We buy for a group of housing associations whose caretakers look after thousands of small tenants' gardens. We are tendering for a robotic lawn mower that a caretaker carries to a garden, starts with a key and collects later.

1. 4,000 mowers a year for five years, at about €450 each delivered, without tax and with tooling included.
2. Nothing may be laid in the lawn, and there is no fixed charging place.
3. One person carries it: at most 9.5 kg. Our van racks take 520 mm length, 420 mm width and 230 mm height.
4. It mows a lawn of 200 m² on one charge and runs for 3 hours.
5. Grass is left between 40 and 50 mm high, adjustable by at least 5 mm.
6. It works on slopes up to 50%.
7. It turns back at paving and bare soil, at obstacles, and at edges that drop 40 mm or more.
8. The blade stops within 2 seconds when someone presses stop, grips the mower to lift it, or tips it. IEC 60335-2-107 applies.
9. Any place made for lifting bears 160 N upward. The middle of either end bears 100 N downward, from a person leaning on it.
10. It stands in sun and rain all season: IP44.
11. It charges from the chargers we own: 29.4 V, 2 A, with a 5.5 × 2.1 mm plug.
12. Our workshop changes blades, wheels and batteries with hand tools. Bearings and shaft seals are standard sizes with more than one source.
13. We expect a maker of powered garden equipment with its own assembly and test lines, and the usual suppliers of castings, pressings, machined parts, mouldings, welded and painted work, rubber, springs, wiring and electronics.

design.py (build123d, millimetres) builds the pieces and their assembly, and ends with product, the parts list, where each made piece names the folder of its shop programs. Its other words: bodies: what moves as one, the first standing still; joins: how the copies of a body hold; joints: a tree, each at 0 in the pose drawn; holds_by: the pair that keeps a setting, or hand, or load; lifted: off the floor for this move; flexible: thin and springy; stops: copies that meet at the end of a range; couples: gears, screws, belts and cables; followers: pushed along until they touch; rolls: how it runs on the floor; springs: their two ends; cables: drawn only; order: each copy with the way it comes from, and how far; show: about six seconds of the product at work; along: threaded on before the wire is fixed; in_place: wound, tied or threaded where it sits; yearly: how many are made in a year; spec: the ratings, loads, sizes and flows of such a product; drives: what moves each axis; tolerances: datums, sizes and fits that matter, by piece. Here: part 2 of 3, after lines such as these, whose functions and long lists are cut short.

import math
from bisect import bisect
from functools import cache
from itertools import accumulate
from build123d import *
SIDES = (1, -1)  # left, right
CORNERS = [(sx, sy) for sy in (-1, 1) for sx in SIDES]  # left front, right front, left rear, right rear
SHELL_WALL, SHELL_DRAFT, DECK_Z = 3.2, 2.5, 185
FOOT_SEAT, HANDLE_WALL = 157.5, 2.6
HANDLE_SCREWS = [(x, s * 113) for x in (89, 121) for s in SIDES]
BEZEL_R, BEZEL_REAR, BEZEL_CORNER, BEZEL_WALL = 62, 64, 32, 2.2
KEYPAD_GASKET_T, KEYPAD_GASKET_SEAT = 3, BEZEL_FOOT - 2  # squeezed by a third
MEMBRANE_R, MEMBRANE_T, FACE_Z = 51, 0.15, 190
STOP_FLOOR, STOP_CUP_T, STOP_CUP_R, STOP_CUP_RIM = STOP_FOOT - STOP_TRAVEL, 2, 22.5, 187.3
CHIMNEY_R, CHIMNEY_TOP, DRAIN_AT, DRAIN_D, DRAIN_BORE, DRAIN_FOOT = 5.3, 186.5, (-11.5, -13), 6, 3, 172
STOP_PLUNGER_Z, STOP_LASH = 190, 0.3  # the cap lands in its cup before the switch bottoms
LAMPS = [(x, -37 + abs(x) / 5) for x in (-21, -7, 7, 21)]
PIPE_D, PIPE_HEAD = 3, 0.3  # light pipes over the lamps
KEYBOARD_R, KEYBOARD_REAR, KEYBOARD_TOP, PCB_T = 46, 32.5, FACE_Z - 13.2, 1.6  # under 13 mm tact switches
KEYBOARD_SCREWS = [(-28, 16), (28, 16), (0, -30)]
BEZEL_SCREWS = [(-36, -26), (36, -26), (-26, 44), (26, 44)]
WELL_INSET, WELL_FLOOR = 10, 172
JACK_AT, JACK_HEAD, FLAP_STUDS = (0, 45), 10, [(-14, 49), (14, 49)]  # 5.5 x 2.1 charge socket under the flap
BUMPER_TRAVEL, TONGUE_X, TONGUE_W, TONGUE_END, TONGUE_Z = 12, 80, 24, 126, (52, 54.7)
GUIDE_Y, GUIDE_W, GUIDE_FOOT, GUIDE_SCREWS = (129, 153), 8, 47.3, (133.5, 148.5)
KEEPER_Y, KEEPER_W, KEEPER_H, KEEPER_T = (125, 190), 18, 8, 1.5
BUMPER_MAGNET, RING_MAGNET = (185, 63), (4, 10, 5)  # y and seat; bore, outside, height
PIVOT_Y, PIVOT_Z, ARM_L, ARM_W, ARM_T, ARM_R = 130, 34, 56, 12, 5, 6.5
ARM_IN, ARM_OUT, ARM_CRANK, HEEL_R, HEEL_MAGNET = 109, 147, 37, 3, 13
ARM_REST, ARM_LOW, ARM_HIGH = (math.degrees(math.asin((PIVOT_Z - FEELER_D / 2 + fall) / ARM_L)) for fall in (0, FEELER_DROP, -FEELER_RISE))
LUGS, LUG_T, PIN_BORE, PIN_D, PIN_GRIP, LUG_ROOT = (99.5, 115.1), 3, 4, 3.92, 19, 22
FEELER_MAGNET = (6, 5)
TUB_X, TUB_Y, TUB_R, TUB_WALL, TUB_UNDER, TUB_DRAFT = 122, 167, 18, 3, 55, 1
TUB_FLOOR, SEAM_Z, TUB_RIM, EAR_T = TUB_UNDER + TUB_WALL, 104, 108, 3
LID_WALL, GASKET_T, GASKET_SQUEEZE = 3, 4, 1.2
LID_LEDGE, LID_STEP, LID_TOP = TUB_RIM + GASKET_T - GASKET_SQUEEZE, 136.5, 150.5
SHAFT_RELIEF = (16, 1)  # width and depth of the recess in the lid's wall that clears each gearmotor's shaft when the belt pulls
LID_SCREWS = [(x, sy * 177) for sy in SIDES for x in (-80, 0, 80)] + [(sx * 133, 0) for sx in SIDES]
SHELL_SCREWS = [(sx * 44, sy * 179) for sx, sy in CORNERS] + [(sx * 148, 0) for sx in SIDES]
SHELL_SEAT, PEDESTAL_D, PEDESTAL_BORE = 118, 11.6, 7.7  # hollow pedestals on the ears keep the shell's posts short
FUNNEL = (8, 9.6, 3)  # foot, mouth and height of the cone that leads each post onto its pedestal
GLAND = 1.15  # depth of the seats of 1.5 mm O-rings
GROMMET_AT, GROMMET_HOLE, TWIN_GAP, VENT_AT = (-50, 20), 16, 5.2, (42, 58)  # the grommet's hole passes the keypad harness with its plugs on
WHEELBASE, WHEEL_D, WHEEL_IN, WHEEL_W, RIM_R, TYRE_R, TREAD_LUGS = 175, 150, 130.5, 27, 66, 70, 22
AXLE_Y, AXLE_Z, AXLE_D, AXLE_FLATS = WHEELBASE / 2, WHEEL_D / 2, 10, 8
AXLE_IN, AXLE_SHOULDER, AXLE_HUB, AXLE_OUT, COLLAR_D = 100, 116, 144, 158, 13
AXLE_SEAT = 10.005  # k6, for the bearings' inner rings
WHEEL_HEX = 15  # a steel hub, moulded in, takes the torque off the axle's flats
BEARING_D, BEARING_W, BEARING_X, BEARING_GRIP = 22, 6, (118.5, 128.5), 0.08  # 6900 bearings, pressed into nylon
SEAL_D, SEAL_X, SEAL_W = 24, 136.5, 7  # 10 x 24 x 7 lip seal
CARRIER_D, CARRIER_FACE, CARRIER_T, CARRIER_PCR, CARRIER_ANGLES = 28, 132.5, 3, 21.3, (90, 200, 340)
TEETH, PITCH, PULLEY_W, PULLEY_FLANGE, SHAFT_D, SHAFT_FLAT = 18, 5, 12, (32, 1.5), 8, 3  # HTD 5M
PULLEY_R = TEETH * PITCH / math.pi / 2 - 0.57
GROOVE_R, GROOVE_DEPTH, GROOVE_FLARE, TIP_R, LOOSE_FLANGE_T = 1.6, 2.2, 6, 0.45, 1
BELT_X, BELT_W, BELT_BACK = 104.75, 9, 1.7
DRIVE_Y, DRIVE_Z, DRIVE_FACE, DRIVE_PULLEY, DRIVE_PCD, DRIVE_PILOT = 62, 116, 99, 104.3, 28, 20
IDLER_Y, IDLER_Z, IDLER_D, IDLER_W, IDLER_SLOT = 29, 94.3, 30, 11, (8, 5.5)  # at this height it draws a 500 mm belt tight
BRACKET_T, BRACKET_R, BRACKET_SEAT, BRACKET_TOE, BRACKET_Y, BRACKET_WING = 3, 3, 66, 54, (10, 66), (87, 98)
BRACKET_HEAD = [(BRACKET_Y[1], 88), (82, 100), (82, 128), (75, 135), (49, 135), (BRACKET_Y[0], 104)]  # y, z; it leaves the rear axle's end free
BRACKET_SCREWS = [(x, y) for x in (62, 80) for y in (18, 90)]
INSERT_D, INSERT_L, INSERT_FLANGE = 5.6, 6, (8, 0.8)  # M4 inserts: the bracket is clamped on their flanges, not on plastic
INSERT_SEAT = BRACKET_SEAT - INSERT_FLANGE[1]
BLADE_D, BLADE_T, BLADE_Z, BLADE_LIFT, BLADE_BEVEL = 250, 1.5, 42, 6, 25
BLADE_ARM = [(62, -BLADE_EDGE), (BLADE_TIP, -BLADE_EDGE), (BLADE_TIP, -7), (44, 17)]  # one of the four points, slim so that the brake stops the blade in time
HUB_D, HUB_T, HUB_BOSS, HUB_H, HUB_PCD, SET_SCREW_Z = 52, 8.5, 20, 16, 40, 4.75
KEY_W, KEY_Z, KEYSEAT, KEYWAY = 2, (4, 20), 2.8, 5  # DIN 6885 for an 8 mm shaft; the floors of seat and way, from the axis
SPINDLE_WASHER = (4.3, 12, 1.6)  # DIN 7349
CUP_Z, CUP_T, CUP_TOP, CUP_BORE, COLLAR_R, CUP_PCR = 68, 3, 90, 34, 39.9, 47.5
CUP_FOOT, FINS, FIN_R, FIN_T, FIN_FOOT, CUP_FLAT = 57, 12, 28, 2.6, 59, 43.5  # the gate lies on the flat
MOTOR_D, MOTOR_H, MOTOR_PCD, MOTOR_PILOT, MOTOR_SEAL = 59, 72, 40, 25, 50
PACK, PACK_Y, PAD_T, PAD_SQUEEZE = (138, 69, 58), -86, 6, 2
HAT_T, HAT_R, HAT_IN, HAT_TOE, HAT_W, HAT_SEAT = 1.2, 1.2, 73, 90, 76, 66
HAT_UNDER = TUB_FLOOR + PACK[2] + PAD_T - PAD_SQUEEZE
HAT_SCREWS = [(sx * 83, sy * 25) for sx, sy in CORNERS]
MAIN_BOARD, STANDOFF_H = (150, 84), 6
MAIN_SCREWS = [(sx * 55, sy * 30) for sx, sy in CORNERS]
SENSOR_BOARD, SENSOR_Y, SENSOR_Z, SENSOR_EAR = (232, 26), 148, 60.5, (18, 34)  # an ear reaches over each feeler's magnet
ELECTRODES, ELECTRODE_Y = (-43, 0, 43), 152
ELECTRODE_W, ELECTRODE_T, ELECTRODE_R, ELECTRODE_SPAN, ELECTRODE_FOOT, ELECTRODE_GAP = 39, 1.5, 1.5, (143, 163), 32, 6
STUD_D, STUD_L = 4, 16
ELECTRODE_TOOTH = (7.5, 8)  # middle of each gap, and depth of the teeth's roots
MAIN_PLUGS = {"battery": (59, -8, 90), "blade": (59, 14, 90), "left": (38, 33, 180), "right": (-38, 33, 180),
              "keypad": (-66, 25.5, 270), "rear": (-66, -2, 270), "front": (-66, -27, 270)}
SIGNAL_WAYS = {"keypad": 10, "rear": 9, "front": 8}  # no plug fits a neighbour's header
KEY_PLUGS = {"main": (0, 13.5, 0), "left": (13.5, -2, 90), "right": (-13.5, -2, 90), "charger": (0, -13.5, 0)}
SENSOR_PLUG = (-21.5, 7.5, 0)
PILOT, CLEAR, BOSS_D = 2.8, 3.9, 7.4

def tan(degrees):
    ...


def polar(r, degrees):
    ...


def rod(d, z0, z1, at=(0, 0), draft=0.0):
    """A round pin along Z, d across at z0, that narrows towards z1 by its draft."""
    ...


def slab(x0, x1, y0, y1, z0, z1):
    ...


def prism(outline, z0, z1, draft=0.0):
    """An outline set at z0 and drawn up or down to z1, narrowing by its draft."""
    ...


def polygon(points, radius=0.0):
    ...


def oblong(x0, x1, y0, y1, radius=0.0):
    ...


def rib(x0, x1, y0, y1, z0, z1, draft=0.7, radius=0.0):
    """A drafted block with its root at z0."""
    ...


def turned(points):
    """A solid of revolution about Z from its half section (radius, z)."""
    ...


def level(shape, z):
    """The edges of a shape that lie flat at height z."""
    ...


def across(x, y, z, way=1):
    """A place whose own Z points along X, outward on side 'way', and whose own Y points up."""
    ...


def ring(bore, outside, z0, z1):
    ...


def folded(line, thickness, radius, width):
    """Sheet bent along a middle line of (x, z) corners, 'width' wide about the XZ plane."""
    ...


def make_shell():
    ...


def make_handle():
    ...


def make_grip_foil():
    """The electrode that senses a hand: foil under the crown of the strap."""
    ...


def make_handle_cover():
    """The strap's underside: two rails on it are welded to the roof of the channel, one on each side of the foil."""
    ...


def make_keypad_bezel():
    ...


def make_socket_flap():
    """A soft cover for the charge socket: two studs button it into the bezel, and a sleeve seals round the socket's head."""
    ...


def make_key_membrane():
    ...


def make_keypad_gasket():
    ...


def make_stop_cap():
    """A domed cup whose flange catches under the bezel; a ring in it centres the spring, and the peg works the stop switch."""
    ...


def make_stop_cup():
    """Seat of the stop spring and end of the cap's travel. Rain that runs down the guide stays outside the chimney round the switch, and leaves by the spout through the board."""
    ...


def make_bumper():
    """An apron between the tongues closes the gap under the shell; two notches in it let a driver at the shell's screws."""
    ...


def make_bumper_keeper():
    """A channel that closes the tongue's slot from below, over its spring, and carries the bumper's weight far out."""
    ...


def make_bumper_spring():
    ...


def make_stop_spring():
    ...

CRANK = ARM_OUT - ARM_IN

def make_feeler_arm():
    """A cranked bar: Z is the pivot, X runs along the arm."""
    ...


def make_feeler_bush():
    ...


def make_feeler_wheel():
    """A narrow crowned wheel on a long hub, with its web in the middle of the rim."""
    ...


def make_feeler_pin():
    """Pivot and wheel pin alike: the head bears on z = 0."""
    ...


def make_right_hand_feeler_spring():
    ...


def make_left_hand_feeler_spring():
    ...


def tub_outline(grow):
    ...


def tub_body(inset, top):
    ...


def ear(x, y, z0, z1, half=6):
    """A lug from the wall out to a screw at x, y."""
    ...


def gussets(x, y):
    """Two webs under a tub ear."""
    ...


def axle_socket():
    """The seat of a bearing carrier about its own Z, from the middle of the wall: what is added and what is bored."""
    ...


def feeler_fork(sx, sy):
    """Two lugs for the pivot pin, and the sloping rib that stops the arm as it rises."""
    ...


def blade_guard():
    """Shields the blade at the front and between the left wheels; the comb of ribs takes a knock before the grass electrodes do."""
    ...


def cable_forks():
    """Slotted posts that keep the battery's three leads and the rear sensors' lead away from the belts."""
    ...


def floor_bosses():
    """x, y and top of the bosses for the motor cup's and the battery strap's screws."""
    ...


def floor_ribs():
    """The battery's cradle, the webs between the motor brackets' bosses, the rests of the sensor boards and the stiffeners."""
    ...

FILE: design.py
@cache
def make_tub():
    adds, cuts = axle_socket()
    sockets = [across(0, sy * AXLE_Y, AXLE_Z, sx) for sx, sy in CORNERS]
    electrodes = [(x, e * ELECTRODE_Y) for x in ELECTRODES for e in SIDES]
    inserts = [(sx * x, y) for sx in SIDES for x, y in BRACKET_SCREWS]
    foot, mouth_d, high = FUNNEL
    with BuildPart() as tub:
        add(tub_body(0, SEAM_Z))
        add(prism(tub_outline((SEAM_Z - TUB_UNDER) * tan(TUB_DRAFT)), SEAM_Z, TUB_RIM, 2))
        add(tub_body(TUB_WALL, TUB_RIM + 1), mode=Mode.SUBTRACT)
        # ears for lid and shell
        add([ear(x, y, SEAM_Z, SEAM_Z - EAR_T) for x, y in LID_SCREWS[:-2] + SHELL_SCREWS])
        add([web for at in SHELL_SCREWS for web in gussets(*at)])
        add([rod(PEDESTAL_D, SEAM_Z - 1, SHELL_SEAT + high, at, 0.55) for at in SHELL_SCREWS])
        add([rod(BOSS_D + 1, SEAM_Z - 1, SEAM_Z - 12, at, 1) for at in LID_SCREWS])
        add([rib(x - 1, x + 1, math.copysign(TUB_Y - 1, y), y, SEAM_Z - 1, SEAM_Z - 11) for x, y in LID_SCREWS[:-2]])
        # inside
        add([rod(2 * COLLAR_R + 8.8, TUB_FLOOR - 1, CUP_Z, draft=0.6), *floor_ribs(), *cable_forks()])
        add([rod(BOSS_D + 0.3, TUB_FLOOR - 1, top, (x, y), 0.6) for x, y, top in floor_bosses()])
        add([rod(2 * INSERT_D, TUB_FLOOR - 1, INSERT_SEAT, at, 0.6) for at in inserts])
        add([rod(9, TUB_FLOOR - 1, SENSOR_Z, at, 2) for at in electrodes])
        # outside
        add([place * solid for place in sockets for solid in adds])
        add([solid for corner in CORNERS for solid in feeler_fork(*corner)])
        add([Rot(0, 0, turn) * solid for turn in (0, 180) for solid in blade_guard()])
        add([rib(sx * TONGUE_X - GUIDE_W / 2, sx * TONGUE_X + GUIDE_W / 2, sy * GUIDE_Y[0], sy * GUIDE_Y[1], TUB_UNDER, GUIDE_FOOT, 0.55) for sx, sy in CORNERS])
        # bores, pilots and holes
        add([place * solid for place in sockets for solid in cuts], mode=Mode.SUBTRACT)
        add([rod(2 * COLLAR_R + 0.3, TUB_UNDER - 1, CUP_Z, draft=0.6), rod(2 * COLLAR_R + 5, CUP_Z, CUP_Z - 1.5)], mode=Mode.SUBTRACT)
        add([rod(PILOT, top, TUB_FLOOR - 0.8, (x, y)) for x, y, top in floor_bosses()], mode=Mode.SUBTRACT)
        add([rod(INSERT_D, INSERT_SEAT, INSERT_SEAT - INSERT_L - 1.2, at) for at in inserts], mode=Mode.SUBTRACT)
        add([rod(PILOT, GUIDE_FOOT, TUB_UNDER + 1.1, (sx * TONGUE_X, sy * y)) for sx, sy in CORNERS for y in GUIDE_SCREWS], mode=Mode.SUBTRACT)
        add([rib(sx * TONGUE_X - 2, sx * TONGUE_X + 2, sy * (GUIDE_SCREWS[0] + 3.8), sy * (GUIDE_SCREWS[1] - 3.8), GUIDE_FOOT, TUB_UNDER) for sx, sy in CORNERS], mode=Mode.SUBTRACT)
        add([across(0, sy * PIVOT_Y, PIVOT_Z, sx) * rod(PIN_D + 0.2, LUGS[0] - 1, LUGS[1] + LUG_T + 1) for sx, sy in CORNERS], mode=Mode.SUBTRACT)
        add([rod(PILOT + 0.1, SEAM_Z, SEAM_Z - 13, at, 0.55) for at in LID_SCREWS], mode=Mode.SUBTRACT)
        add([rod(PEDESTAL_BORE, SEAM_Z - EAR_T, SHELL_SEAT - EAR_T, at, 0.6) + rod(CLEAR + 0.5, SHELL_SEAT - EAR_T, SHELL_SEAT, at) for at in SHELL_SCREWS], mode=Mode.SUBTRACT)
        add([Pos(*at, SHELL_SEAT) * Solid.make_cone(foot / 2, mouth_d / 2, high) for at in SHELL_SCREWS], mode=Mode.SUBTRACT)
        add([rod(4.4, TUB_UNDER, SENSOR_Z, at) + rod(7.8, TUB_UNDER, TUB_UNDER + GLAND, at) for at in electrodes], mode=Mode.SUBTRACT)
    return tub.part


def lid_tier(rows, inset, edge):
    """One step of the lid, lofted through (half x, half y, corner, z) and rounded on top."""
    with BuildPart() as part:
        add(Solid.make_loft([oblong(inset - x, x - inset, inset - y, y - inset, r - inset).wire().moved(Location((0, 0, z - inset))) for x, y, r, z in rows], ruled=True))
        if edge - inset > 0.3:
            fillet(level(part.part, rows[-1][3] - inset), edge - inset)
    return part.solid()


def lid_body(inset):
    """A skirt round the tub's rim, a step over the belts and a dome over the motors and the main board."""
    ledge, skirt = LID_LEDGE + LID_WALL, LID_WALL + 2.3
    with BuildPart() as part:
        add(lid_tier([(TUB_X + grow, TUB_Y + grow, TUB_R + grow, z) for grow, z in ((skirt, SEAM_Z - 1), (skirt - 0.3, ledge))], inset, 2))
        add(lid_tier([(TUB_X + 0.5, TUB_Y + 0.5, TUB_R + 0.5, ledge - 0.5), (TUB_X - 0.2, TUB_Y - 17, TUB_R, LID_STEP)], inset, 3.5))
        add(lid_tier([(108, 141, 16, LID_STEP - 0.5), (104, 134, 14, LID_TOP)], inset, 4))
    return part.solid()


def shaft_reliefs():
    """Open towards the gasket's ledge, so that the core draws out."""
    (wide, deep), wall = SHAFT_RELIEF, TUB_X + 0.5 - LID_WALL
    return [rib(sx * (wall - 4), sx * (wall + deep), DRIVE_Y - wide / 2, DRIVE_Y + wide / 2, LID_LEDGE, DRIVE_Z + wide / 2, 1, 1.5) for sx in SIDES]


@cache
def make_lid():
    with BuildPart() as lid:
        add(lid_body(0))
        add([ear(x, y, SEAM_Z, SEAM_Z + EAR_T, 5) for x, y in LID_SCREWS])
        add([lid_body(LID_WALL), slab(-200, 200, -200, 200, 90, SEAM_Z)], mode=Mode.SUBTRACT)
        add(shaft_reliefs(), mode=Mode.SUBTRACT)
        add([rod(CLEAR + 0.5, SEAM_Z, SEAM_Z + EAR_T, at) for at in LID_SCREWS], mode=Mode.SUBTRACT)
        add([rod(d, LID_TOP - 4, LID_TOP, at) for at, d in ((GROMMET_AT, GROMMET_HOLE), (VENT_AT, 12.2))], mode=Mode.SUBTRACT)
        add(rod(15.8, LID_TOP, LID_TOP - GLAND, VENT_AT), mode=Mode.SUBTRACT)
    return lid.part


def make_rim_gasket():
    with BuildPart() as gasket:
        with BuildSketch():
            add(tub_outline(1.9))
            add(tub_outline(-2.3), mode=Mode.SUBTRACT)
        extrude(amount=GASKET_T)
    return gasket.part


def make_grass_electrode():
    """A comb that hangs into the grass: X runs outward from the blade, and the stud clinched in it carries the signal into the tub."""
    inner, outer = (y - ELECTRODE_Y for y in ELECTRODE_SPAN)
    t, low = ELECTRODE_T / 2, ELECTRODE_FOOT - TUB_UNDER
    with BuildPart() as electrode:
        add(folded([(inner, -t), (outer - t, -t), (outer - t, low)], ELECTRODE_T, ELECTRODE_R, ELECTRODE_W))
        Hole(STUD_D / 2, 2)
        add([slab(0, 30, s * ELECTRODE_TOOTH[0] - ELECTRODE_GAP / 2, s * ELECTRODE_TOOTH[0] + ELECTRODE_GAP / 2, low, -ELECTRODE_TOOTH[1]) for s in SIDES], mode=Mode.SUBTRACT)
    return electrode.part


# ---------------------------------------------------------------- wheel drives

SEAT_D, SHOULDER_D = BEARING_D - BEARING_GRIP, BEARING_D - 2.6


def carrier_body(bore):
    """About its own Z, which is the product's X: a spigot, a three-eared flange and a nose, round this bore of (radius, z)."""
    r, nose, flange = CARRIER_D / 2, SEAL_D / 2 + 2.6, CARRIER_FACE + CARRIER_T
    with BuildPart() as carrier:
        with BuildSketch(Plane.XY.offset(CARRIER_FACE)):
            Circle(18)
            for a in CARRIER_ANGLES:
                with Locations(Location(polar(CARRIER_PCR - 3, a), a)):
                    SlotCenterToCenter(6, 8.6)
            with Locations(*[polar(CARRIER_PCR, a) for a in CARRIER_ANGLES]):
                Circle(CLEAR / 2 + 0.1, mode=Mode.SUBTRACT)
            Circle(r - 0.5, mode=Mode.SUBTRACT)
        extrude(amount=CARRIER_T)
        add(turned([(r - 0.6, BEARING_X[0]), (r - 0.15, BEARING_X[0] + 0.5), (r, CARRIER_FACE), (nose, flange), (nose - 0.1, SEAL_X + SEAL_W), *bore]))
    return carrier.part


def make_bearing_carrier():
    """A bearing from each end against the middle shoulder, the seal outside them."""
    (inner, outer), seat, seal, shoulder, end = BEARING_X, SEAT_D / 2, SEAL_D / 2, SHOULDER_D / 2, SEAL_X + SEAL_W
    return carrier_body([(seal + 0.4, end), (seal, end - 0.4), (seal, SEAL_X), (seat + 0.4, SEAL_X), (seat, SEAL_X - 0.4), (seat, outer), (shoulder, outer),
                         (shoulder, inner + BEARING_W), (seat, inner + BEARING_W), (seat, inner + 0.4), (seat + 0.4, inner)])


AXLE_GROOVES = [(6, AXLE_SHOULDER - PULLEY_W - LOOSE_FLANGE_T - 1, 0.75), (8, BEARING_X[0] - 1.15, 1.05)]  # diameter, start, width: DIN 6799 6 and 8
AXLE_COLLAR = (BEARING_X[1] + BEARING_W, BEARING_X[1] + BEARING_W + 1.5)
AXLE_THREAD = (4, 10, 13)  # M4, depth of thread and of hole


def make_axle():
    r, seat, s, (d, _, deep) = AXLE_D / 2, AXLE_SEAT / 2, SHAFT_D / 2, AXLE_THREAD
    with BuildPart() as axle:
        add(turned([(0, AXLE_IN), (s - 0.4, AXLE_IN), (s, AXLE_IN + 0.4), (s, AXLE_SHOULDER), (seat - 0.4, AXLE_SHOULDER), (seat, AXLE_SHOULDER + 0.4), (seat, AXLE_COLLAR[0]),
                    (COLLAR_D / 2, AXLE_COLLAR[0]), (COLLAR_D / 2, AXLE_COLLAR[1]), (r, AXLE_COLLAR[1]), (r, AXLE_OUT - 0.6), (r - 0.6, AXLE_OUT), (0, AXLE_OUT)]))
        add([ring(groove, 12, z, z + wide) for groove, z, wide in AXLE_GROOVES], mode=Mode.SUBTRACT)
        add(slab(-6, 6, SHAFT_FLAT, 6, AXLE_IN, AXLE_SHOULDER), mode=Mode.SUBTRACT)
        add([slab(-6, 6, side * AXLE_FLATS / 2, side * 6, AXLE_HUB, AXLE_OUT) for side in SIDES], mode=Mode.SUBTRACT)
        add(turned([(0, AXLE_OUT), (d / 2, AXLE_OUT), (d / 2, AXLE_OUT - AXLE_THREAD[1]), (1.65, AXLE_OUT - AXLE_THREAD[1]), (1.65, AXLE_OUT - deep), (0, AXLE_OUT - deep - 0.6)]), mode=Mode.SUBTRACT)
    return axle.part


def pulley_teeth():
    """HTD 5M: round grooves whose flanks open outward, between rounded tips."""
    root, (dx, y) = PULLEY_R - GROOVE_DEPTH, polar(GROOVE_R, 90 + GROOVE_FLARE)
    x, wide = root + GROOVE_R + dx, y + 2 * tan(GROOVE_FLARE)
    with BuildSketch() as groove:
        with BuildLine():
            ThreePointArc((x, y), (root, 0), (x, -y))
            Polyline((x, -y), (x + 2, -wide), (x + 2, wide), (x, y))
        make_face()
    with BuildSketch() as sketch:
        Circle(PULLEY_R)
        with PolarLocations(0, TEETH):
            add(groove.sketch, mode=Mode.SUBTRACT)
        fillet([v for v in sketch.vertices() if math.hypot(v.X, v.Y) > PULLEY_R - 0.01], TIP_R)
    return sketch.sketch


def pulley_bore():
    with BuildSketch() as sketch:
        Circle(SHAFT_D / 2 + 0.05)
        add(oblong(-6, 6, SHAFT_FLAT + 0.05, 6), mode=Mode.SUBTRACT)
    return sketch.sketch


def make_pulley():
    """Flanged towards the tub's wall only, so that the belt slides on from inside."""
    with BuildPart() as pulley:
        add(pulley_teeth())
        extrude(amount=PULLEY_W)
        Cylinder(PULLEY_FLANGE[0] / 2, PULLEY_FLANGE[1], align=(Align.CENTER, Align.CENTER, Align.MIN))
        add(prism(pulley_bore(), 0, PULLEY_W), mode=Mode.SUBTRACT)
    return pulley.part


def make_pulley_flange():
    """Goes onto the axle after the belt."""
    with BuildPart() as flange:
        with BuildSketch():
            Circle(PULLEY_FLANGE[0] / 2)
            Circle(SHAFT_D / 2 + 0.1, mode=Mode.SUBTRACT)
        extrude(amount=LOOSE_FLANGE_T)
    return flange.part


def belt_loop(out):
    """All inside a line 'out' from the pulleys' tips: round both axles and the motor, and under the idler, whose radius counts negative."""
    wheels = [(Vector(*at), PULLEY_R + out) for at in ((-AXLE_Y, AXLE_Z), (AXLE_Y, AXLE_Z), (DRIVE_Y, DRIVE_Z))] + [(Vector(IDLER_Y, IDLER_Z), out - BELT_BACK - IDLER_D / 2)]
    spans = []
    for (a, ra), (b, rb) in zip(wheels, wheels[1:] + wheels[:1]):
        normal = (b - a).normalized().rotate(Axis.Z, -math.degrees(math.acos((ra - rb) / (b - a).length)))
        spans.append((a + normal * ra, b + normal * rb))
    with BuildSketch() as sketch:
        with BuildLine():
            for (start, end), (onward, _) in zip(spans, spans[1:] + spans[:1]):
                Line(start, end)
                TangentArc(end, onward, tangent=end - start)
        make_face()
    return sketch.sketch


def make_belt():
    """The back of the belt; its teeth lie in the grooves."""
    with BuildPart() as belt:
        with BuildSketch(Plane.YZ):
            add(belt_loop(BELT_BACK))
            add(belt_loop(0), mode=Mode.SUBTRACT)
        extrude(amount=BELT_W)
    return belt.part


WHEEL_OUT, HUB_FLOOR, HUB_MOUTH, WHEEL_BOSS = WHEEL_IN + WHEEL_W, 2.6, AXLE_HUB + 0.3, 11


def wheel_radius(z):
    """The drafted outside of the rim."""
    return RIM_R - (z - WHEEL_IN) * tan(0.6)


def make_wheel():
    """A dish that reaches back over the bearing carrier; the ring in it is the labyrinth that keeps grass off the seal."""
    wall, web, boss, top = 3, WHEEL_OUT - 3, WHEEL_BOSS, AXLE_OUT + HUB_FLOOR
    skirt = CARRIER_FACE + CARRIER_T + 4.5
    with BuildPart() as wheel:
        add(turned([(RIM_R, WHEEL_IN), (wheel_radius(WHEEL_OUT), WHEEL_OUT), (RIM_R - 6, WHEEL_OUT), (RIM_R - 9, WHEEL_OUT - 2), (22, WHEEL_OUT - 2), (boss + 1, top), (2.2, top), (2.2, HUB_MOUTH),
                    (boss - 0.2, HUB_MOUTH), (boss, web + 2.4), (21.3, web - 2), (RIM_R - 8.2, web - 2), (RIM_R - 5.2, web), (RIM_R - wall - 0.3, web), (RIM_R - wall, WHEEL_IN)]))
        add(turned([(15.7, skirt), (17.5, skirt), (17.7, web + 1.5), (15.5, web + 2)]))
        for k in range(6):
            add(Rot(0, 0, 60 * k) * rib(16.5, RIM_R - 1.5, -0.95, 0.95, web + 0.3, skirt + 1, 0.6))
            add(Rot(0, 0, 60 * k) * rib(boss - 1, 16.5, -0.9, 0.9, web + 2.6, AXLE_HUB + 1, 0.6))
            add(Rot(0, 0, 60 * k + 30) * rib(17, RIM_R - 6, -3, 3, WHEEL_OUT - 2.5, WHEEL_OUT - 0.8, 30))
        with BuildSketch(Plane.XY.offset(AXLE_OUT)):
            add(wheel_hub_outline())
        extrude(amount=-20, mode=Mode.SUBTRACT)
    return wheel.part


def wheel_hub_outline():
    with BuildSketch() as sketch:
        RegularPolygon(WHEEL_HEX / 2, 6, major_radius=False)
        fillet(sketch.vertices(), 1)
    return sketch.sketch


def wheel_hub_bore():
    with BuildSketch() as sketch:
        Circle(AXLE_D / 2 + 0.04)
        Rectangle(20, AXLE_FLATS + 0.08, mode=Mode.INTERSECT)
    return sketch.sketch


def make_wheel_hub():
    """A hexagon that the wheel is moulded round; it slides onto the axle's flats, led in by the axle's chamfer."""
    with BuildPart() as hub:
        with BuildSketch(Plane.XY.offset(HUB_MOUTH)):
            add(wheel_hub_outline())
            add(wheel_hub_bore(), mode=Mode.SUBTRACT)
        extrude(amount=AXLE_OUT - HUB_MOUTH)
    return hub.part


def make_tyre():
    """Two staggered rows of lugs, moulded onto the rim."""
    middle, step = WHEEL_IN + WHEEL_W / 2, 360 / TREAD_LUGS
    with BuildSketch() as lug:
        Polygon((TYRE_R - 2, -4.2), (WHEEL_D / 2 + 1, -2), (WHEEL_D / 2 + 1, 2), (TYRE_R - 2, 4.2), align=None)
        Circle(WHEEL_D / 2, mode=Mode.INTERSECT)
    with BuildPart() as tyre:
        add(turned([(RIM_R, WHEEL_IN), (TYRE_R - 0.3, WHEEL_IN), (TYRE_R, middle), (TYRE_R - 0.3, WHEEL_OUT), (wheel_radius(WHEEL_OUT), WHEEL_OUT)]))
        rows = [(prism(lug.sketch, middle, end, 1), shift) for end, shift in ((WHEEL_OUT, 0), (WHEEL_IN, step / 2))]
        add([Rot(0, 0, step * k + shift - 90) * solid for solid, shift in rows for k in range(TREAD_LUGS)])
    return tyre.part


def bracket_foot():
    """The foot's outline (x, y) from the rear end of the bend round to its front end."""
    (front, rear), (x, wing) = BRACKET_Y, BRACKET_WING
    return [(x + 5, rear), (x, rear + 5), (x, wing), (BRACKET_TOE, wing), (BRACKET_TOE, front)]


def motor_bracket(hand):
    """An angle that carries the gearmotor, and the idler, which is pushed down its slot to tension the belt."""
    t, (front, rear) = BRACKET_T / 2, BRACKET_Y
    with BuildPart() as bracket:
        add(folded([(BRACKET_TOE, BRACKET_SEAT + t), (DRIVE_FACE + t, BRACKET_SEAT + t), (DRIVE_FACE + t, 150)], BRACKET_T, BRACKET_R, 220))
        add(prism(polygon([(110, front), (110, rear), *bracket_foot()]), 50, BRACKET_HEAD[0][1]) + Plane.YZ * prism(polygon(BRACKET_HEAD + [(front, BRACKET_HEAD[0][1])]), 90, 110), mode=Mode.INTERSECT)
        with BuildSketch(Plane.YZ):
            with Locations((DRIVE_Y, DRIVE_Z)):
                Circle(DRIVE_PILOT / 2 + 0.1)
                with PolarLocations(DRIVE_PCD / 2, 4, 45):
                    Circle(1.7)
            with Locations((IDLER_Y, IDLER_Z)):
                SlotCenterToCenter(*IDLER_SLOT, rotation=90)
        extrude(amount=120, mode=Mode.SUBTRACT)
        with Locations(*[(*at, BRACKET_SEAT + BRACKET_T) for at in BRACKET_SCREWS]):
            Hole(2.25, BRACKET_T)
        if hand < 0:
            mirror(about=Plane.XZ, mode=Mode.REPLACE)
    return bracket.part


def make_left_motor_bracket():
    return motor_bracket(1)


def make_right_motor_bracket():
    return motor_bracket(-1)


# ---------------------------------------------------------------- blade spindle

def blade_outline():
    return [(x * math.cos(a) - y * math.sin(a), x * math.sin(a) + y * math.cos(a)) for a in (k * math.pi / 2 for k in range(4)) for x, y in BLADE_ARM]


def make_blade():
    """A four-pointed star; each leading edge is bevelled from above."""
    (x0, y), (x1, _), run = BLADE_ARM[0], BLADE_ARM[1], BLADE_T / tan(BLADE_BEVEL)
    with BuildPart() as bevel:
        with BuildSketch(Plane.YZ.offset(x0)):
            Polygon((y, 0), (y + run, BLADE_T), (y, BLADE_T), align=None)
        extrude(amount=x1 - x0 + 2)
    with BuildPart() as blade:
        with BuildSketch():
            Polygon(*blade_outline(), align=None)
            Circle(HUB_BOSS / 2 + 0.1, mode=Mode.SUBTRACT)
            with PolarLocations(HUB_PCD / 2, 4):
                Circle(2.75, mode=Mode.SUBTRACT)
        extrude(amount=BLADE_T)
        add([Rot(0, 0, 90 * k) * bevel.solid() for k in range(4)], mode=Mode.SUBTRACT)
    return blade.part


SET_SCREW_L, SET_SCREW_SEAT = 16, 12  # the set screw's hole is tapped inside this radius, and drilled clear outside it


def make_blade_hub():
    """Slides on the motor shaft's key to set the cutting height; a set screw on the shaft's flat, reached between two points of the blade, holds the height."""
    r, boss, bore, top = HUB_D / 2, HUB_BOSS / 2, SHAFT_D / 2, BLADE_T + HUB_T
    with BuildPart() as hub:
        add(turned([(bore + 0.3, 0), (boss - 0.4, 0), (boss, 0.4), (boss, BLADE_T), (r - 0.5, BLADE_T), (r, BLADE_T + 0.5), (r, top - 0.5), (r - 0.5, top), (boss, top),
                    (boss, HUB_H - 0.5), (boss - 0.5, HUB_H), (bore + 0.3, HUB_H), (bore, HUB_H - 0.3), (bore, 0.3)]))
        with Locations((0, 0, top)):
            with PolarLocations(HUB_PCD / 2, 4, 45):
                Hole(2.5)
        add([across(0, 0, SET_SCREW_Z, -1) * hole for hole in (rod(4, 0, SET_SCREW_SEAT), rod(4.5, SET_SCREW_SEAT, r + 1))], mode=Mode.SUBTRACT)
        add(slab(0, KEYWAY, -KEY_W / 2 - 0.02, KEY_W / 2 + 0.02, 0, HUB_H), mode=Mode.SUBTRACT)
    return hub.part


def make_motor_cup():
    """The blade motor stands on its floor, on an O-ring round its screws; its spigot and another O-ring close the tub's collar.
    The fins under it give the motor's heat to the blade's draught."""
    floor, spigot = CUP_Z + CUP_T, COLLAR_R - 0.15
    with BuildPart() as cup:
        with BuildSketch(Plane.XY.offset(CUP_Z)):
            Circle(COLLAR_R + 4.5)
            add(oblong(CUP_FLAT, 60, -20, 20), mode=Mode.SUBTRACT)
            with PolarLocations(CUP_PCR - 3, 4, 45):
                SlotCenterToCenter(6, 10)
            with PolarLocations(CUP_PCR, 4, 45):
                Circle(CLEAR / 2 + 0.1, mode=Mode.SUBTRACT)
            with PolarLocations(MOTOR_PCD / 2, 4):
                Circle(2.2, mode=Mode.SUBTRACT)
        extrude(amount=CUP_T)
        add(rod(MOTOR_PILOT + 0.15, CUP_Z, floor, draft=-1.5), mode=Mode.SUBTRACT)
        add(ring(MOTOR_SEAL, MOTOR_SEAL + 4.2, floor - GLAND, floor), mode=Mode.SUBTRACT)
        add(turned([(CUP_BORE - 1, floor), (CUP_BORE + 2.5, floor), (CUP_BORE + 1.9, CUP_TOP), (CUP_BORE, CUP_TOP)]))
        add(turned([(spigot - 3, CUP_Z), (spigot - 2.4, CUP_FOOT), (spigot - 0.8, CUP_FOOT), (spigot - 0.3, CUP_FOOT + 0.6), (spigot, CUP_Z)]))
        add([Rot(0, 0, 360 * k / FINS) * rib(FIN_R, spigot - 1, -FIN_T / 2, FIN_T / 2, CUP_Z, FIN_FOOT, 3) for k in range(FINS)])
        roots = [e for e in level(cup.part, CUP_Z) + level(cup.part, floor) if FIN_R - 0.1 < math.hypot((e @ 0.5).X, (e @ 0.5).Y) < COLLAR_R]
        flanks = [e for e in cup.edges().filter_by(GeomType.CIRCLE, reverse=True) if FIN_FOOT - 0.1 < (e @ 0.5).Z < CUP_Z - 1 and spigot - 3.1 < math.hypot((e @ 0.5).X, (e @ 0.5).Y) < spigot - 2]
        fillet(roots + flanks, 0.6)
    return cup.part


# ---------------------------------------------------------------- battery strap and boards

def hat_line():
    x, top, foot = HAT_IN + HAT_T / 2, HAT_UNDER + HAT_T / 2, HAT_SEAT + HAT_T / 2
    return [(-HAT_TOE, foot), (-x, foot), (-x, top), (x, top), (x, foot), (HAT_TOE, foot)]


def make_battery_strap():
    """A hat that holds the pack down and carries the main board on four standoffs."""
    with BuildPart() as strap:
        add(folded(hat_line(), HAT_T, HAT_R, HAT_W))
        with BuildSketch():
            with Locations(*HAT_SCREWS):
                Circle(CLEAR / 2 + 0.2)
            with Locations(*MAIN_SCREWS):
                Circle(2.1)
        extrude(amount=130, mode=Mode.SUBTRACT)
    return strap.part


PAD = (90, 44)


def make_battery_pad():
    with BuildPart() as pad:
        with BuildSketch():
            RectangleRounded(*PAD, 4)
        extrude(amount=PAD_T)
    return pad.part


def main_board_outline():
    return oblong(-MAIN_BOARD[0] / 2, MAIN_BOARD[0] / 2, -MAIN_BOARD[1] / 2, MAIN_BOARD[1] / 2, 3)


def sensor_board_outline():
    x, y = SENSOR_BOARD[0] / 2, SENSOR_BOARD[1] / 2
    half = [(x - 10, -y), (x, 10 - y), (x, SENSOR_EAR[1]), (x - SENSOR_EAR[0], SENSOR_EAR[1]), (x - SENSOR_EAR[0], y)]
    return polygon(half + [(-px, py) for px, py in half[::-1]], 2)


def keypad_board_outline():
    with BuildSketch() as sketch:
        Circle(KEYBOARD_R)
        add(oblong(-60, 60, KEYBOARD_REAR, 60), mode=Mode.SUBTRACT)
        with Locations(*BEZEL_SCREWS[:2]):
            Circle(5, mode=Mode.SUBTRACT)
        with Locations(DRAIN_AT):
            Circle(DRAIN_D / 2 + 0.75, mode=Mode.SUBTRACT)
    return sketch.sketch


def bare_board(outline, holes, d):
    with BuildPart() as board:
        with BuildSketch():
            add(outline)
            with Locations(*holes):
                Circle(d / 2, mode=Mode.SUBTRACT)
        extrude(amount=PCB_T)
    return board.part


def make_main_board():
    pins = [(x, y + (k - (ways - 1) / 2) * 3.96) for name, ways in (("battery", 3), ("blade", 2)) for x, y, _ in [MAIN_PLUGS[name]] for k in range(ways)]  # JST VH
    return bare_board(main_board_outline() - [Pos(*at) * Circle(0.85) for at in pins], MAIN_SCREWS, 3.2)


def make_sensor_board():
    return bare_board(sensor_board_outline(), [(x, SENSOR_Y - ELECTRODE_Y) for x in ELECTRODES], 4.3)


def make_keypad_board():
    return bare_board(keypad_board_outline(), KEYBOARD_SCREWS, 3.7)


# ---------------------------------------------------------------- bought parts

def screw(d, length, head_d, head_h, drive, point=0.4):
    """Bears on z = 0; a cross recess for drive 0, else a hexagon socket of that size."""
    r, tip = d / 2, min(point, d / 2 - 0.35)
    with BuildPart() as part:
        with BuildSketch(Plane.XZ):
            with BuildLine():
                rim = head_h * (0.15 if drive else 0.5)
                Polyline((head_d * 0.22, head_h), (0, head_h), (0, -length), (r - tip, -length), (r, point - length), (r, 0), (head_d / 2, 0), (head_d / 2, rim))
                RadiusArc((head_d / 2, rim), (head_d * 0.22, head_h), -head_d / 2)
            make_face()
        revolve(axis=Axis.Z)
        with BuildSketch(Plane.XY.offset(head_h)):
            if drive:
                RegularPolygon(drive / 2, 6, major_radius=False)
            else:
                Rectangle(head_d * 0.42, 0.7)
                Rectangle(0.7, head_d * 0.42)
        extrude(amount=-head_h * 0.6, mode=Mode.SUBTRACT)
    return part.part


def plastics_screw(length):
    return screw(3.5, length, 6.6, 2.9, 0, 2.8)


def button_screw(d, length):
    return screw(d, length, 1.9 * d, 0.55 * d, {3: 2, 4: 2.5, 5: 3}[d])


def nut(d, flats, high, collar=0.0):
    with BuildPart() as part:
        with BuildSketch():
            RegularPolygon(flats / 2, 6, major_radius=False)
        extrude(amount=high)
        add(rod(flats - 0.4, 0, high + collar))
        add(rod(d, 0, high + collar), mode=Mode.SUBTRACT)
    return part.part


def make_insert():
    """Its flange's top is z = 0."""
    r, (flange, high) = INSERT_D / 2, INSERT_FLANGE
    return turned([(2, 0), (flange / 2, 0), (flange / 2, -high), (r, -high), (r, 0.4 - high - INSERT_L), (r - 0.4, -high - INSERT_L), (2, -high - INSERT_L)])


def make_set_screw():
    with BuildPart() as part:
        add(turned([(0, 0), (2, 0), (2, 0.5 - SET_SCREW_L), (1.5, -SET_SCREW_L), (0, -SET_SCREW_L)]))
        with BuildSketch():
            RegularPolygon(1, 6, major_radius=False)
        extrude(amount=-2, mode=Mode.SUBTRACT)
    return part.part


def e_clip(groove, outside, thickness):
    """Open towards -Y."""
    with BuildPart() as part:
        with BuildSketch():
            Circle(outside / 2)
            Circle(groove / 2, mode=Mode.SUBTRACT)
            Rectangle(groove * 0.85, outside, align=(Align.CENTER, Align.MAX), mode=Mode.SUBTRACT)
        extrude(amount=thickness)
    return part.part


def o_ring(bore, cord):
    with BuildPart() as part:
        Torus((bore + cord) / 2, cord / 2)
    return part.part


def make_lip_seal():
    r, lip = SEAL_D / 2 + 0.1, AXLE_D / 2 - 0.2
    return turned([(r, 0), (r, SEAL_W), (lip + 0.4, SEAL_W), (lip + 0.8, 4.5), (lip, 2), (lip + 0.8, 1), (lip + 2, 1), (lip + 2, 5.5), (r - 1.5, 5.5), (r - 1.5, 0)])


def make_v_ring():
    return turned([(4.8, 0), (8, 0), (8, 2.8), (6, 2.8), (8, 4.6), (8, 5), (7.4, 5), (4.8, 3.2)])

def make_grommet():
    """Slit to both bores, so that it goes round the finished harness."""
    r = GROMMET_HOLE / 2
    with BuildPart() as grommet:
        add(turned([(0, -1.5), (r + 0.8, -1.5), (r + 0.8, 0), (r + 0.55, 0), (r + 0.55, LID_WALL), (r + 2, LID_WALL), (r + 2, LID_WALL + 1.5), (0, LID_WALL + 1.5)]))
        add([rod(3.5, -2, LID_WALL + 2, (s * TWIN_GAP / 2, 0)) for s in SIDES], mode=Mode.SUBTRACT)
    return grommet.part


def make_cable_tie():
    """Drawn tight on the keypad's two leads 1 mm under the grommet, it takes the pull when the shell is lifted."""
    with BuildPart() as tie:
        with BuildSketch():
            SlotCenterToCenter(TWIN_GAP, 5.8)
            SlotCenterToCenter(TWIN_GAP, 3.8, mode=Mode.SUBTRACT)
        extrude(amount=2.5)
        add(slab(-2.2, 2.2, 2.4, 6.4, -1, 2.5))
    return tie.part


def make_vent():
    with BuildPart() as vent:
        with BuildSketch():
            RegularPolygon(9, 6, major_radius=False)
        extrude(amount=4)
        add([rod(15, 4, 7), rod(12, 0, -10)])
        add(rod(6, 3, -10), mode=Mode.SUBTRACT)
    return vent.part


def make_light_pipe():
    """Its head bears on z = 0; it reaches down to the lamp."""
    r, foot = PIPE_D / 2, KEYBOARD_TOP + 1.4 - FACE_Z
    return turned([(0, foot), (r, foot), (r, 0), (r + 0.4, 0), (r + 0.4, PIPE_HEAD), (0, PIPE_HEAD)])


def make_charge_socket():
    return turned([(2.75, 2), (JACK_HEAD / 2, 2), (JACK_HEAD / 2, 0), (4, 0), (4, -8), (3.25, -8), (3.25, -13), (0, -13), (0, 1), (1, 1), (1, -7), (2.75, -7)])


def tapped(d, pitch, circle, start, depth):
    """Four tapped holes in a motor's face, from z = 0."""
    return [{"male": False, "d": d, "pitch": pitch, "from": [*polar(circle / 2, a), 0], "to": [*polar(circle / 2, a), depth]} for a in range(start, 360, 90)]


GEARMOTOR_L, GEARMOTOR_THREADS, MOTOR_THREADS = 98, tapped(3, 0.5, DRIVE_PCD, 45, -7), tapped(4, 0.7, MOTOR_PCD, 0, 8)


def make_gearmotor():
    """Planetary head 36 x 38, a 545 motor 50 long in its flux ring, and the encoder cap, behind the face at z = 0."""
    with BuildPart() as case:
        add(turned([(SHAFT_D / 2 + 0.03, -12), (SHAFT_D / 2 + 0.03, 2), (DRIVE_PILOT / 2, 2), (DRIVE_PILOT / 2, 0), (17.5, 0), (18, -0.5), (18, -47), (19, -47), (19, -73), (18, -73), (18, -88),
                    (17, -88), (17, 1 - GEARMOTOR_L), (16, -GEARMOTOR_L), (0, -GEARMOTOR_L), (0, -12)]))
        add([rod(t["d"], 0, t["to"][2], t["from"][:2]) for t in GEARMOTOR_THREADS], mode=Mode.SUBTRACT)
    return case.part


IDLER_GAP = BELT_X + (BELT_W - IDLER_W) / 2 - DRIVE_FACE - BRACKET_T


def make_idler_stud():
    """Its shoulder stands on the bracket at z = 0, tapped M5; the bearings are left out."""
    return turned([(2.5, 0), (7, 0), (7, IDLER_GAP - 0.2), (5, IDLER_GAP - 0.2), (5, IDLER_GAP + IDLER_W + 0.2), (7, IDLER_GAP + IDLER_W + 0.2), (7, IDLER_GAP + IDLER_W + 1.2), (0, IDLER_GAP + IDLER_W + 1.2), (0, 9), (2.5, 9)])


def make_idler_roller():
    return ring(10.1, IDLER_D, IDLER_GAP, IDLER_GAP + IDLER_W)


def make_gearmotor_shaft():
    seat = DRIVE_PULLEY - DRIVE_FACE
    with BuildPart() as shaft:
        add(rod(SHAFT_D, -11.9, seat + PULLEY_W + 2))
        add([ring(6, 10, seat + PULLEY_W + 0.05, seat + PULLEY_W + 0.8), slab(-5, 5, SHAFT_FLAT, 5, seat, 40)], mode=Mode.SUBTRACT)
    return shaft.part


def make_blade_motor():
    r = MOTOR_D / 2
    with BuildPart() as case:
        add(turned([(5.03, 20), (5.03, -2), (MOTOR_PILOT / 2, -2), (MOTOR_PILOT / 2, 0), (r - 1, 0), (r, 1), (r, 10), (r - 0.5, 10), (r - 0.5, 58), (r, 58), (r, MOTOR_H - 3), (r - 1, MOTOR_H - 2),
                    (11, MOTOR_H - 2), (10, MOTOR_H), (0, MOTOR_H), (0, 20)]))
        add([rod(4, 0, t["to"][2], t["from"][:2]) for t in MOTOR_THREADS], mode=Mode.SUBTRACT)
    return case.part


SPINDLE_FLAT = 3.5


def key_body(width):
    with BuildPart() as key:
        with BuildSketch(Plane.YZ.offset(KEYSEAT)):
            with Locations((0, sum(KEY_Z) / 2)):
                SlotOverall(KEY_Z[1] - KEY_Z[0], width, rotation=90)
        extrude(amount=KEY_W)
    return key.part


def make_key():
    return key_body(KEY_W)


def make_blade_motor_shaft():
    """From its tapped end at z = 0; the shoulder is the upper stop of the hub, and the key's seat is P9."""
    shoulder = HUB_H + BLADE_LIFT
    with BuildPart() as shaft:
        add([rod(SHAFT_D - 0.04, 0, shoulder), rod(10, shoulder, CUP_Z + CUP_T + 19.9 - BLADE_Z)])
        add([slab(-SPINDLE_FLAT, -5, -5, 5, 0, shoulder - 4), rod(4, 0, 12), key_body(KEY_W - 0.02)], mode=Mode.SUBTRACT)
    return shaft.part


def make_battery_pack():
    with BuildPart() as pack:
        Box(*PACK, align=(Align.CENTER, Align.CENTER, Align.MIN))
        fillet(pack.edges().filter_by(Axis.Y), 8)
    return pack.part


def make_stop_switch():
    with BuildPart() as switch:
        Box(7, 7, 8, align=(Align.CENTER, Align.CENTER, Align.MIN))
        add(rod(3.1, 1, 8), mode=Mode.SUBTRACT)
    return switch.part


UPRIGHT_PLUG_H, SIDE_PLUG, POWER_PLUG = 10, (12.5, 3.3), (19, 4.5)  # height; reach and height of the wires


def upright_plug(ways):
    """A JST XH header with its keyed plug in it."""
    half = ways * 1.25
    with BuildPart() as plug:
        add([slab(-half - 1.2, half + 1.2, -2.9, 2.9, 0, 7), slab(-half - 0.4, half + 0.4, -2, 2, 7, UPRIGHT_PLUG_H)])
        add([slab(s * (half - 1.2), s * (half - 0.4), 2, 2.8, 7, UPRIGHT_PLUG_H) for s in SIDES])
    return plug.part


def side_plug(ways):
    """The same, lying down with its mouth towards -Y."""
    half = ways * 1.25
    with BuildPart() as plug:
        add([slab(-half - 1.2, half + 1.2, -9.2, 2.3, 0, 6.1), slab(-half - 0.4, half + 0.4, -SIDE_PLUG[0], -9.2, 1.1, 5.3)])
        add([slab(s * (half - 1.2), s * (half - 0.4), -SIDE_PLUG[0], -9.2, 5.3, 6.1) for s in SIDES])
    return plug.part


def power_plug(ways):
    """A lying JST VH header with its latched plug."""
    half = ways * 1.98
    with BuildPart() as plug:
        add([slab(-half, half, -7, 1, 0, 8.5), slab(-half - 0.1, half + 0.1, -POWER_PLUG[0], -7, 0.6, 7.6), slab(-2.5, 2.5, -16, -5, 7.6, 10)])
    return plug.part


# ---------------------------------------------------------------- places

ENDS = [Rot(0, 0, 0), Rot(0, 0, 180)]  # front and rear, or left and right
DOWN = Rot(180, 0, 0)
AXLES = [across(0, sy * AXLE_Y, AXLE_Z, sx) for sx, sy in CORNERS]
DRIVES = [across(0, DRIVE_Y, DRIVE_Z, sx) for sx in SIDES]
IDLERS = [across(sx * DRIVE_FACE, IDLER_Y, IDLER_Z, sx) for sx in SIDES]
BRACKET_PLACES = [Pos(sx * x, y, BRACKET_SEAT) for sx in SIDES for x, y in BRACKET_SCREWS]
ARMS = [Location(Plane((sx * ARM_IN, sy * PIVOT_Y, PIVOT_Z), x_dir=(0, sy * math.cos(math.radians(ARM_REST)), -math.sin(math.radians(ARM_REST))), z_dir=(sx, 0, 0))) for sx, sy in CORNERS]
PIVOT_PINS = [across(sx * (LUGS[1] + LUG_T + 0.2), sy * PIVOT_Y, PIVOT_Z, sx) for sx, sy in CORNERS]
WHEEL_PINS = [arm * Pos(ARM_L, 0, CRANK + PIN_GRIP - 0.05) for arm in ARMS]
SPINDLE, CUP_FLOOR = Pos(0, 0, BLADE_Z), Pos(0, 0, CUP_Z + CUP_T)
MAIN_Z = HAT_UNDER + STANDOFF_H
MAIN, KEYBOARD = Pos(0, PACK_Y, MAIN_Z), Pos(0, 0, KEYBOARD_TOP - PCB_T)
SENSORS = [turn * Pos(0, -SENSOR_Y, SENSOR_Z) for turn in ENDS]
MAGNET_SEATS = [turn * Pos(s * TONGUE_X, -BUMPER_MAGNET[0], BUMPER_MAGNET[1]) for turn in ENDS for s in SIDES]
ELECTRODE_PLACES = [turn * Pos(x, -ELECTRODE_Y, 0) for turn in ENDS for x in ELECTRODES]


def on_top(board, plug):
    return board * Pos(*plug[:2], PCB_T) * Rot(0, 0, plug[2])


def underneath(board, plug):
    return board * Pos(*plug[:2], 0) * Rot(0, 0, plug[2]) * DOWN


if __name__ == "__main__":
    long_screw, short_screw, m4x8, washer = plastics_screw(13), plastics_screw(9.5), button_screw(4, 8), ring(4.3, 9, 0, 0.8)
    inner_ring, outer_ring = ring(AXLE_D, 13.8, 0, BEARING_W), ring(13.9, BEARING_D, 0, BEARING_W)
    handle, foil, bumper, keeper, bumper_spring = make_handle(), make_grip_foil(), make_bumper(), make_bumper_keeper(), make_bumper_spring()
    arm, bush, feeler_wheel, pin = make_feeler_arm(), make_feeler_bush(), make_feeler_wheel(), make_feeler_pin()
    left_spring, right_spring = make_left_hand_feeler_spring(), make_right_hand_feeler_spring()
    carrier, axle, pulley, belt, wheel, tyre, seal = make_bearing_carrier(), make_axle(), make_pulley(), make_belt(), make_wheel(), make_tyre(), make_lip_seal()
    cover, gearmotor, gearmotor_shaft, electrode, sensor_board = make_handle_cover(), make_gearmotor(), make_gearmotor_shaft(), make_grass_electrode(), make_sensor_board()
    pin_clip, pulley_clip, axle_clip = e_clip(3.2, 7, 0.6), e_clip(6, 12, 0.7), e_clip(8, 16, 1)
    assembly = Compound(children=[
        Location() * make_tub(),  # Tub-1
        Location() * make_lid(),  # Lid-1
        Pos(0, 0, LID_LEDGE - GASKET_T) * make_rim_gasket(),  # Rim gasket-1
        Pos(*GROMMET_AT, LID_TOP - LID_WALL) * make_grommet(),  # Grommet-1
        Pos(*GROMMET_AT, LID_TOP - LID_WALL - 5) * make_cable_tie(),  # Cable tie-1
        Pos(*VENT_AT, LID_TOP - GLAND / 2) * o_ring(12, 1.5),  # Vent O-ring-1
        Pos(*VENT_AT, LID_TOP) * make_vent(),  # Vent-1
        Pos(*VENT_AT, LID_TOP - LID_WALL - 6) * nut(12, 18, 6),  # Vent nut-1
        *[Pos(*at, SEAM_Z + EAR_T) * long_screw for at in LID_SCREWS],  # Lid screw
        Location() * make_shell(),  # Shell-1
        *[Pos(*at, SHELL_SEAT - EAR_T) * DOWN * long_screw for at in SHELL_SCREWS],  # Shell screw
        *[turn * handle for turn in ENDS],  # Handle
        *[turn * foil for turn in ENDS],  # Grip foil
        *[turn * cover for turn in ENDS],  # Handle cover
        *[turn * Pos(*at, FOOT_SEAT - SHELL_WALL) * DOWN * long_screw for turn in ENDS for at in HANDLE_SCREWS],  # Handle screw
        Location() * make_keypad_bezel(),  # Keypad bezel-1
        Pos(0, 0, KEYPAD_GASKET_SEAT) * make_keypad_gasket(),  # Keypad gasket-1
        Pos(0, 0, FACE_Z) * make_key_membrane(),  # Key membrane-1
        *[Pos(*at, FACE_Z) * make_light_pipe() for at in LAMPS],  # Light pipe
        Location() * make_socket_flap(),  # Socket flap-1
        Pos(*JACK_AT, FACE_Z) * make_charge_socket(),  # Charge socket-1
        Pos(*JACK_AT, FACE_Z - BEZEL_WALL - 4) * nut(8, 13, 4),  # Socket nut-1
        Location() * make_stop_cap(),  # Stop cap-1
        Location() * make_stop_cup(),  # Stop cup-1
        Pos(0, 0, STOP_FLOOR) * make_stop_spring(),  # Stop spring-1
        Pos(0, 0, KEYBOARD_TOP) * make_stop_switch(),  # Stop switch-1
        Pos(0, 0, STOP_PLUNGER_Z) * rod(3, 0, KEYBOARD_TOP + 4.5 - STOP_PLUNGER_Z),  # Stop switch plunger-1
        KEYBOARD * make_keypad_board(),  # Keypad board-1
        underneath(KEYBOARD, KEY_PLUGS["main"]) * upright_plug(SIGNAL_WAYS["keypad"]),  # Upright 10-way plug-1
        *[underneath(KEYBOARD, KEY_PLUGS[name]) * upright_plug(3) for name in ("left", "right")],  # Upright 3-way plug
        underneath(KEYBOARD, KEY_PLUGS["charger"]) * upright_plug(2),  # Upright 2-way plug-1
        *[KEYBOARD * Pos(*at) * DOWN * long_screw for at in KEYBOARD_SCREWS],  # Keypad screw
        *[Pos(*at, WELL_FLOOR - SHELL_WALL) * DOWN * long_screw for at in BEZEL_SCREWS],  # Bezel screw
        *[turn * bumper for turn in ENDS],  # Bumper
        *[place * ring(*RING_MAGNET[:2], 0, RING_MAGNET[2]) for place in MAGNET_SEATS],  # Bumper magnet
        *[place * Pos(0, 0, RING_MAGNET[2]) * long_screw for place in MAGNET_SEATS],  # Magnet screw
        *[turn * Pos(s * TONGUE_X, -GUIDE_Y[1], (GUIDE_FOOT + TUB_UNDER) / 2) * Rot(90, 0, 0) * bumper_spring for turn in ENDS for s in SIDES],  # Bumper spring
        *[turn * Pos(s * TONGUE_X, 0, GUIDE_FOOT - KEEPER_T) * keeper for turn in ENDS for s in SIDES],  # Bumper keeper
        *[turn * Pos(s * TONGUE_X, -y, GUIDE_FOOT - KEEPER_T) * DOWN * short_screw for turn in ENDS for s in SIDES for y in GUIDE_SCREWS],  # Keeper screw
        *[place * arm for place in ARMS],  # Feeler arm
        *[place * bush for place in ARMS],  # Feeler bush
        *[place * Pos(-HEEL_MAGNET, 0, 0) * rod(FEELER_MAGNET[0], 0, FEELER_MAGNET[1]) for place in ARMS],  # Feeler magnet
        *[place * Pos(ARM_L, 0, CRANK + ARM_T + 0.2) * feeler_wheel for place in ARMS],  # Feeler wheel
        *[place * pin for place in PIVOT_PINS + WHEEL_PINS],  # Feeler pin
        *[place * Pos(0, 0, -PIN_GRIP - 0.62) * Rot(0, 0, 180) * pin_clip for place in PIVOT_PINS + WHEEL_PINS],  # Pin clip
        *[ARMS[k] * left_spring for k in (0, 3)],  # Left-hand feeler spring
        *[ARMS[k] * right_spring for k in (1, 2)],  # Right-hand feeler spring
        *[place * carrier for place in AXLES],  # Bearing carrier
        *[place * Pos(0, 0, CARRIER_FACE - GLAND / 2) * o_ring(28, 1.5) for place in AXLES],  # Carrier O-ring
        *[place * Pos(*polar(CARRIER_PCR, a), CARRIER_FACE + CARRIER_T) * long_screw for place in AXLES for a in CARRIER_ANGLES],  # Carrier screw
        *[place * Pos(0, 0, x) * outer_ring for place in AXLES for x in BEARING_X],  # Bearing outer ring
        *[place * Pos(0, 0, x) * inner_ring for place in AXLES for x in BEARING_X],  # Bearing inner ring
        *[place * ring(AXLE_D + 0.2, COLLAR_D, BEARING_X[0] + BEARING_W, BEARING_X[1]) for place in AXLES],  # Bearing spacer
        *[place * Pos(0, 0, SEAL_X) * seal for place in AXLES],  # Lip seal
        *[place * axle for place in AXLES],  # Axle
        *[place * Pos(0, 0, AXLE_GROOVES[1][1] + 0.03) * axle_clip for place in AXLES],  # Axle clip
        *[place * Pos(0, 0, AXLE_SHOULDER) * Rot(0, 180, 0) * pulley for place in AXLES],  # Pulley
        *[place * Pos(0, 0, DRIVE_PULLEY + PULLEY_W) * Rot(0, 180, 0) * pulley for place in DRIVES],  # Pulley
        *[place * Pos(0, 0, AXLE_SHOULDER - PULLEY_W - LOOSE_FLANGE_T) * make_pulley_flange() for place in AXLES],  # Pulley flange
        *[place * Pos(0, 0, AXLE_GROOVES[0][1] + 0.03) * pulley_clip for place in AXLES],  # Pulley clip
        *[place * Pos(0, 0, DRIVE_PULLEY + PULLEY_W + 0.07) * pulley_clip for place in DRIVES],  # Pulley clip
        *[Pos(x, 0, 0) * belt for x in (BELT_X, -BELT_X - BELT_W)],  # Belt
        *[place * wheel for place in AXLES],  # Wheel
        *[place * make_wheel_hub() for place in AXLES],  # Wheel hub
        *[place * tyre for place in AXLES],  # Tyre
        *[place * Pos(0, 0, AXLE_OUT + HUB_FLOOR) * washer for place in AXLES],  # Washer
        *[place * Pos(0, 0, AXLE_OUT + HUB_FLOOR + 0.8) * button_screw(4, 12) for place in AXLES],  # Wheel screw, thread lock
        ENDS[0] * make_left_motor_bracket(),  # Left motor bracket-1
        ENDS[1] * make_right_motor_bracket(),  # Right motor bracket-1
        *[place * make_insert() for place in BRACKET_PLACES],  # Insert
        *[place * Pos(0, 0, BRACKET_T) * m4x8 for place in BRACKET_PLACES],  # Bracket screw, thread lock
        *[place * Pos(0, 0, DRIVE_FACE) * gearmotor for place in DRIVES],  # Gearmotor
        *[place * Pos(0, 0, DRIVE_FACE) * gearmotor_shaft for place in DRIVES],  # Gearmotor shaft
        *[place * Pos(*t["from"][:2], DRIVE_FACE + BRACKET_T) * button_screw(3, 8) for place in DRIVES for t in GEARMOTOR_THREADS],  # Gearmotor screw, thread lock
        *[place * Pos(0, 0, BRACKET_T) * make_idler_stud() for place in IDLERS],  # Idler stud
        *[place * Pos(0, 0, BRACKET_T) * make_idler_roller() for place in IDLERS],  # Idler roller
        *[place * DOWN * ring(5.3, 10, 0, 1) for place in IDLERS],  # Idler washer
        *[place * DOWN * Pos(0, 0, 1) * button_screw(5, 10) for place in IDLERS],  # Idler screw, thread lock
        Location() * make_motor_cup(),  # Motor cup-1
        Pos(0, 0, CUP_Z - 0.75) * o_ring(80, 2),  # Cup O-ring-1
        *[Pos(*polar(CUP_PCR, 45 + 90 * k), CUP_Z + CUP_T) * long_screw for k in range(4)],  # Cup screw
        CUP_FLOOR * Pos(0, 0, -GLAND / 2) * o_ring(MOTOR_SEAL, 1.5),  # Motor O-ring-1
        CUP_FLOOR * make_blade_motor(),  # Blade motor-1
        SPINDLE * make_blade_motor_shaft(),  # Blade motor shaft-1
        *[Pos(*t["from"][:2], CUP_Z) * DOWN * m4x8 for t in MOTOR_THREADS],  # Motor screw, thread lock
        CUP_FLOOR * Pos(0, 0, -6.8) * make_v_ring(),  # V-ring-1
        SPINDLE * make_blade_hub(),  # Blade hub-1
        SPINDLE * Rot(0, 0, 45) * make_blade(),  # Blade-1
        *[SPINDLE * Pos(*polar(HUB_PCD / 2, 45 + 90 * k)) * DOWN * button_screw(5, 10) for k in range(4)],  # Blade screw, thread lock
        SPINDLE * make_key(),  # Key-1
        SPINDLE * across(-SPINDLE_FLAT - SET_SCREW_L, 0, SET_SCREW_Z, -1) * make_set_screw(),  # Height set screw, thread lock-1
        SPINDLE * DOWN * ring(*SPINDLE_WASHER[:2], 0, SPINDLE_WASHER[2]),  # Spindle washer-1
        SPINDLE * DOWN * Pos(0, 0, SPINDLE_WASHER[2]) * button_screw(4, 12),  # Spindle screw, thread lock-1
        Pos(0, PACK_Y, TUB_FLOOR) * make_battery_pack(),  # Battery pack-1
        Pos(0, PACK_Y, HAT_UNDER - PAD_T) * make_battery_pad(),  # Battery pad-1
        Pos(0, PACK_Y, 0) * make_battery_strap(),  # Battery strap-1
        *[Pos(x, PACK_Y + y, HAT_SEAT + HAT_T) * short_screw for x, y in HAT_SCREWS],  # Strap screw
        *[Pos(x, PACK_Y + y, HAT_UNDER) * ring(3, 4.2, 0, STANDOFF_H) for x, y in MAIN_SCREWS],  # Standoff
        MAIN * make_main_board(),  # Main board-1
        *[MAIN * Pos(*at, PCB_T) * screw(3, 6, 5.6, 2.4, 0) for at in MAIN_SCREWS],  # Board screw, thread lock
        on_top(MAIN, MAIN_PLUGS["battery"]) * power_plug(3),  # Battery plug-1
        on_top(MAIN, MAIN_PLUGS["blade"]) * power_plug(2),  # Blade plug-1
        *[on_top(MAIN, MAIN_PLUGS[name]) * side_plug(6) for name in ("left", "right")],  # Motor plug
        on_top(MAIN, MAIN_PLUGS["keypad"]) * side_plug(SIGNAL_WAYS["keypad"]),  # Keypad plug-1
        on_top(MAIN, MAIN_PLUGS["rear"]) * side_plug(SIGNAL_WAYS["rear"]),  # Rear sensor plug-1
        on_top(MAIN, MAIN_PLUGS["front"]) * side_plug(SIGNAL_WAYS["front"]),  # Front sensor plug-1
        *[place * sensor_board for place in SENSORS],  # Sensor board
        *[on_top(place, SENSOR_PLUG) * upright_plug(8) for place in SENSORS],  # Upright 8-way plug
        *[place * Pos(0, 0, TUB_UNDER + GLAND / 2) * o_ring(4, 1.5) for place in ELECTRODE_PLACES],  # Electrode O-ring
        *[place * Pos(0, 0, TUB_UNDER) * Rot(0, 0, -90) * electrode for place in ELECTRODE_PLACES],  # Grass electrode
        *[place * Pos(0, 0, TUB_UNDER - ELECTRODE_T) * rod(STUD_D, 0, STUD_L) for place in ELECTRODE_PLACES],  # Electrode stud
        *[place * Pos(0, 0, SENSOR_Z + PCB_T) * nut(4, 7, 3.2, 1.8) for place in ELECTRODE_PLACES],  # Electrode nut
    ])


# ---------------------------------------------------------------- product

def copies(name, first, last=None):
    return [f"{name}-{k}" for k in range(first, (last or first) + 1)]
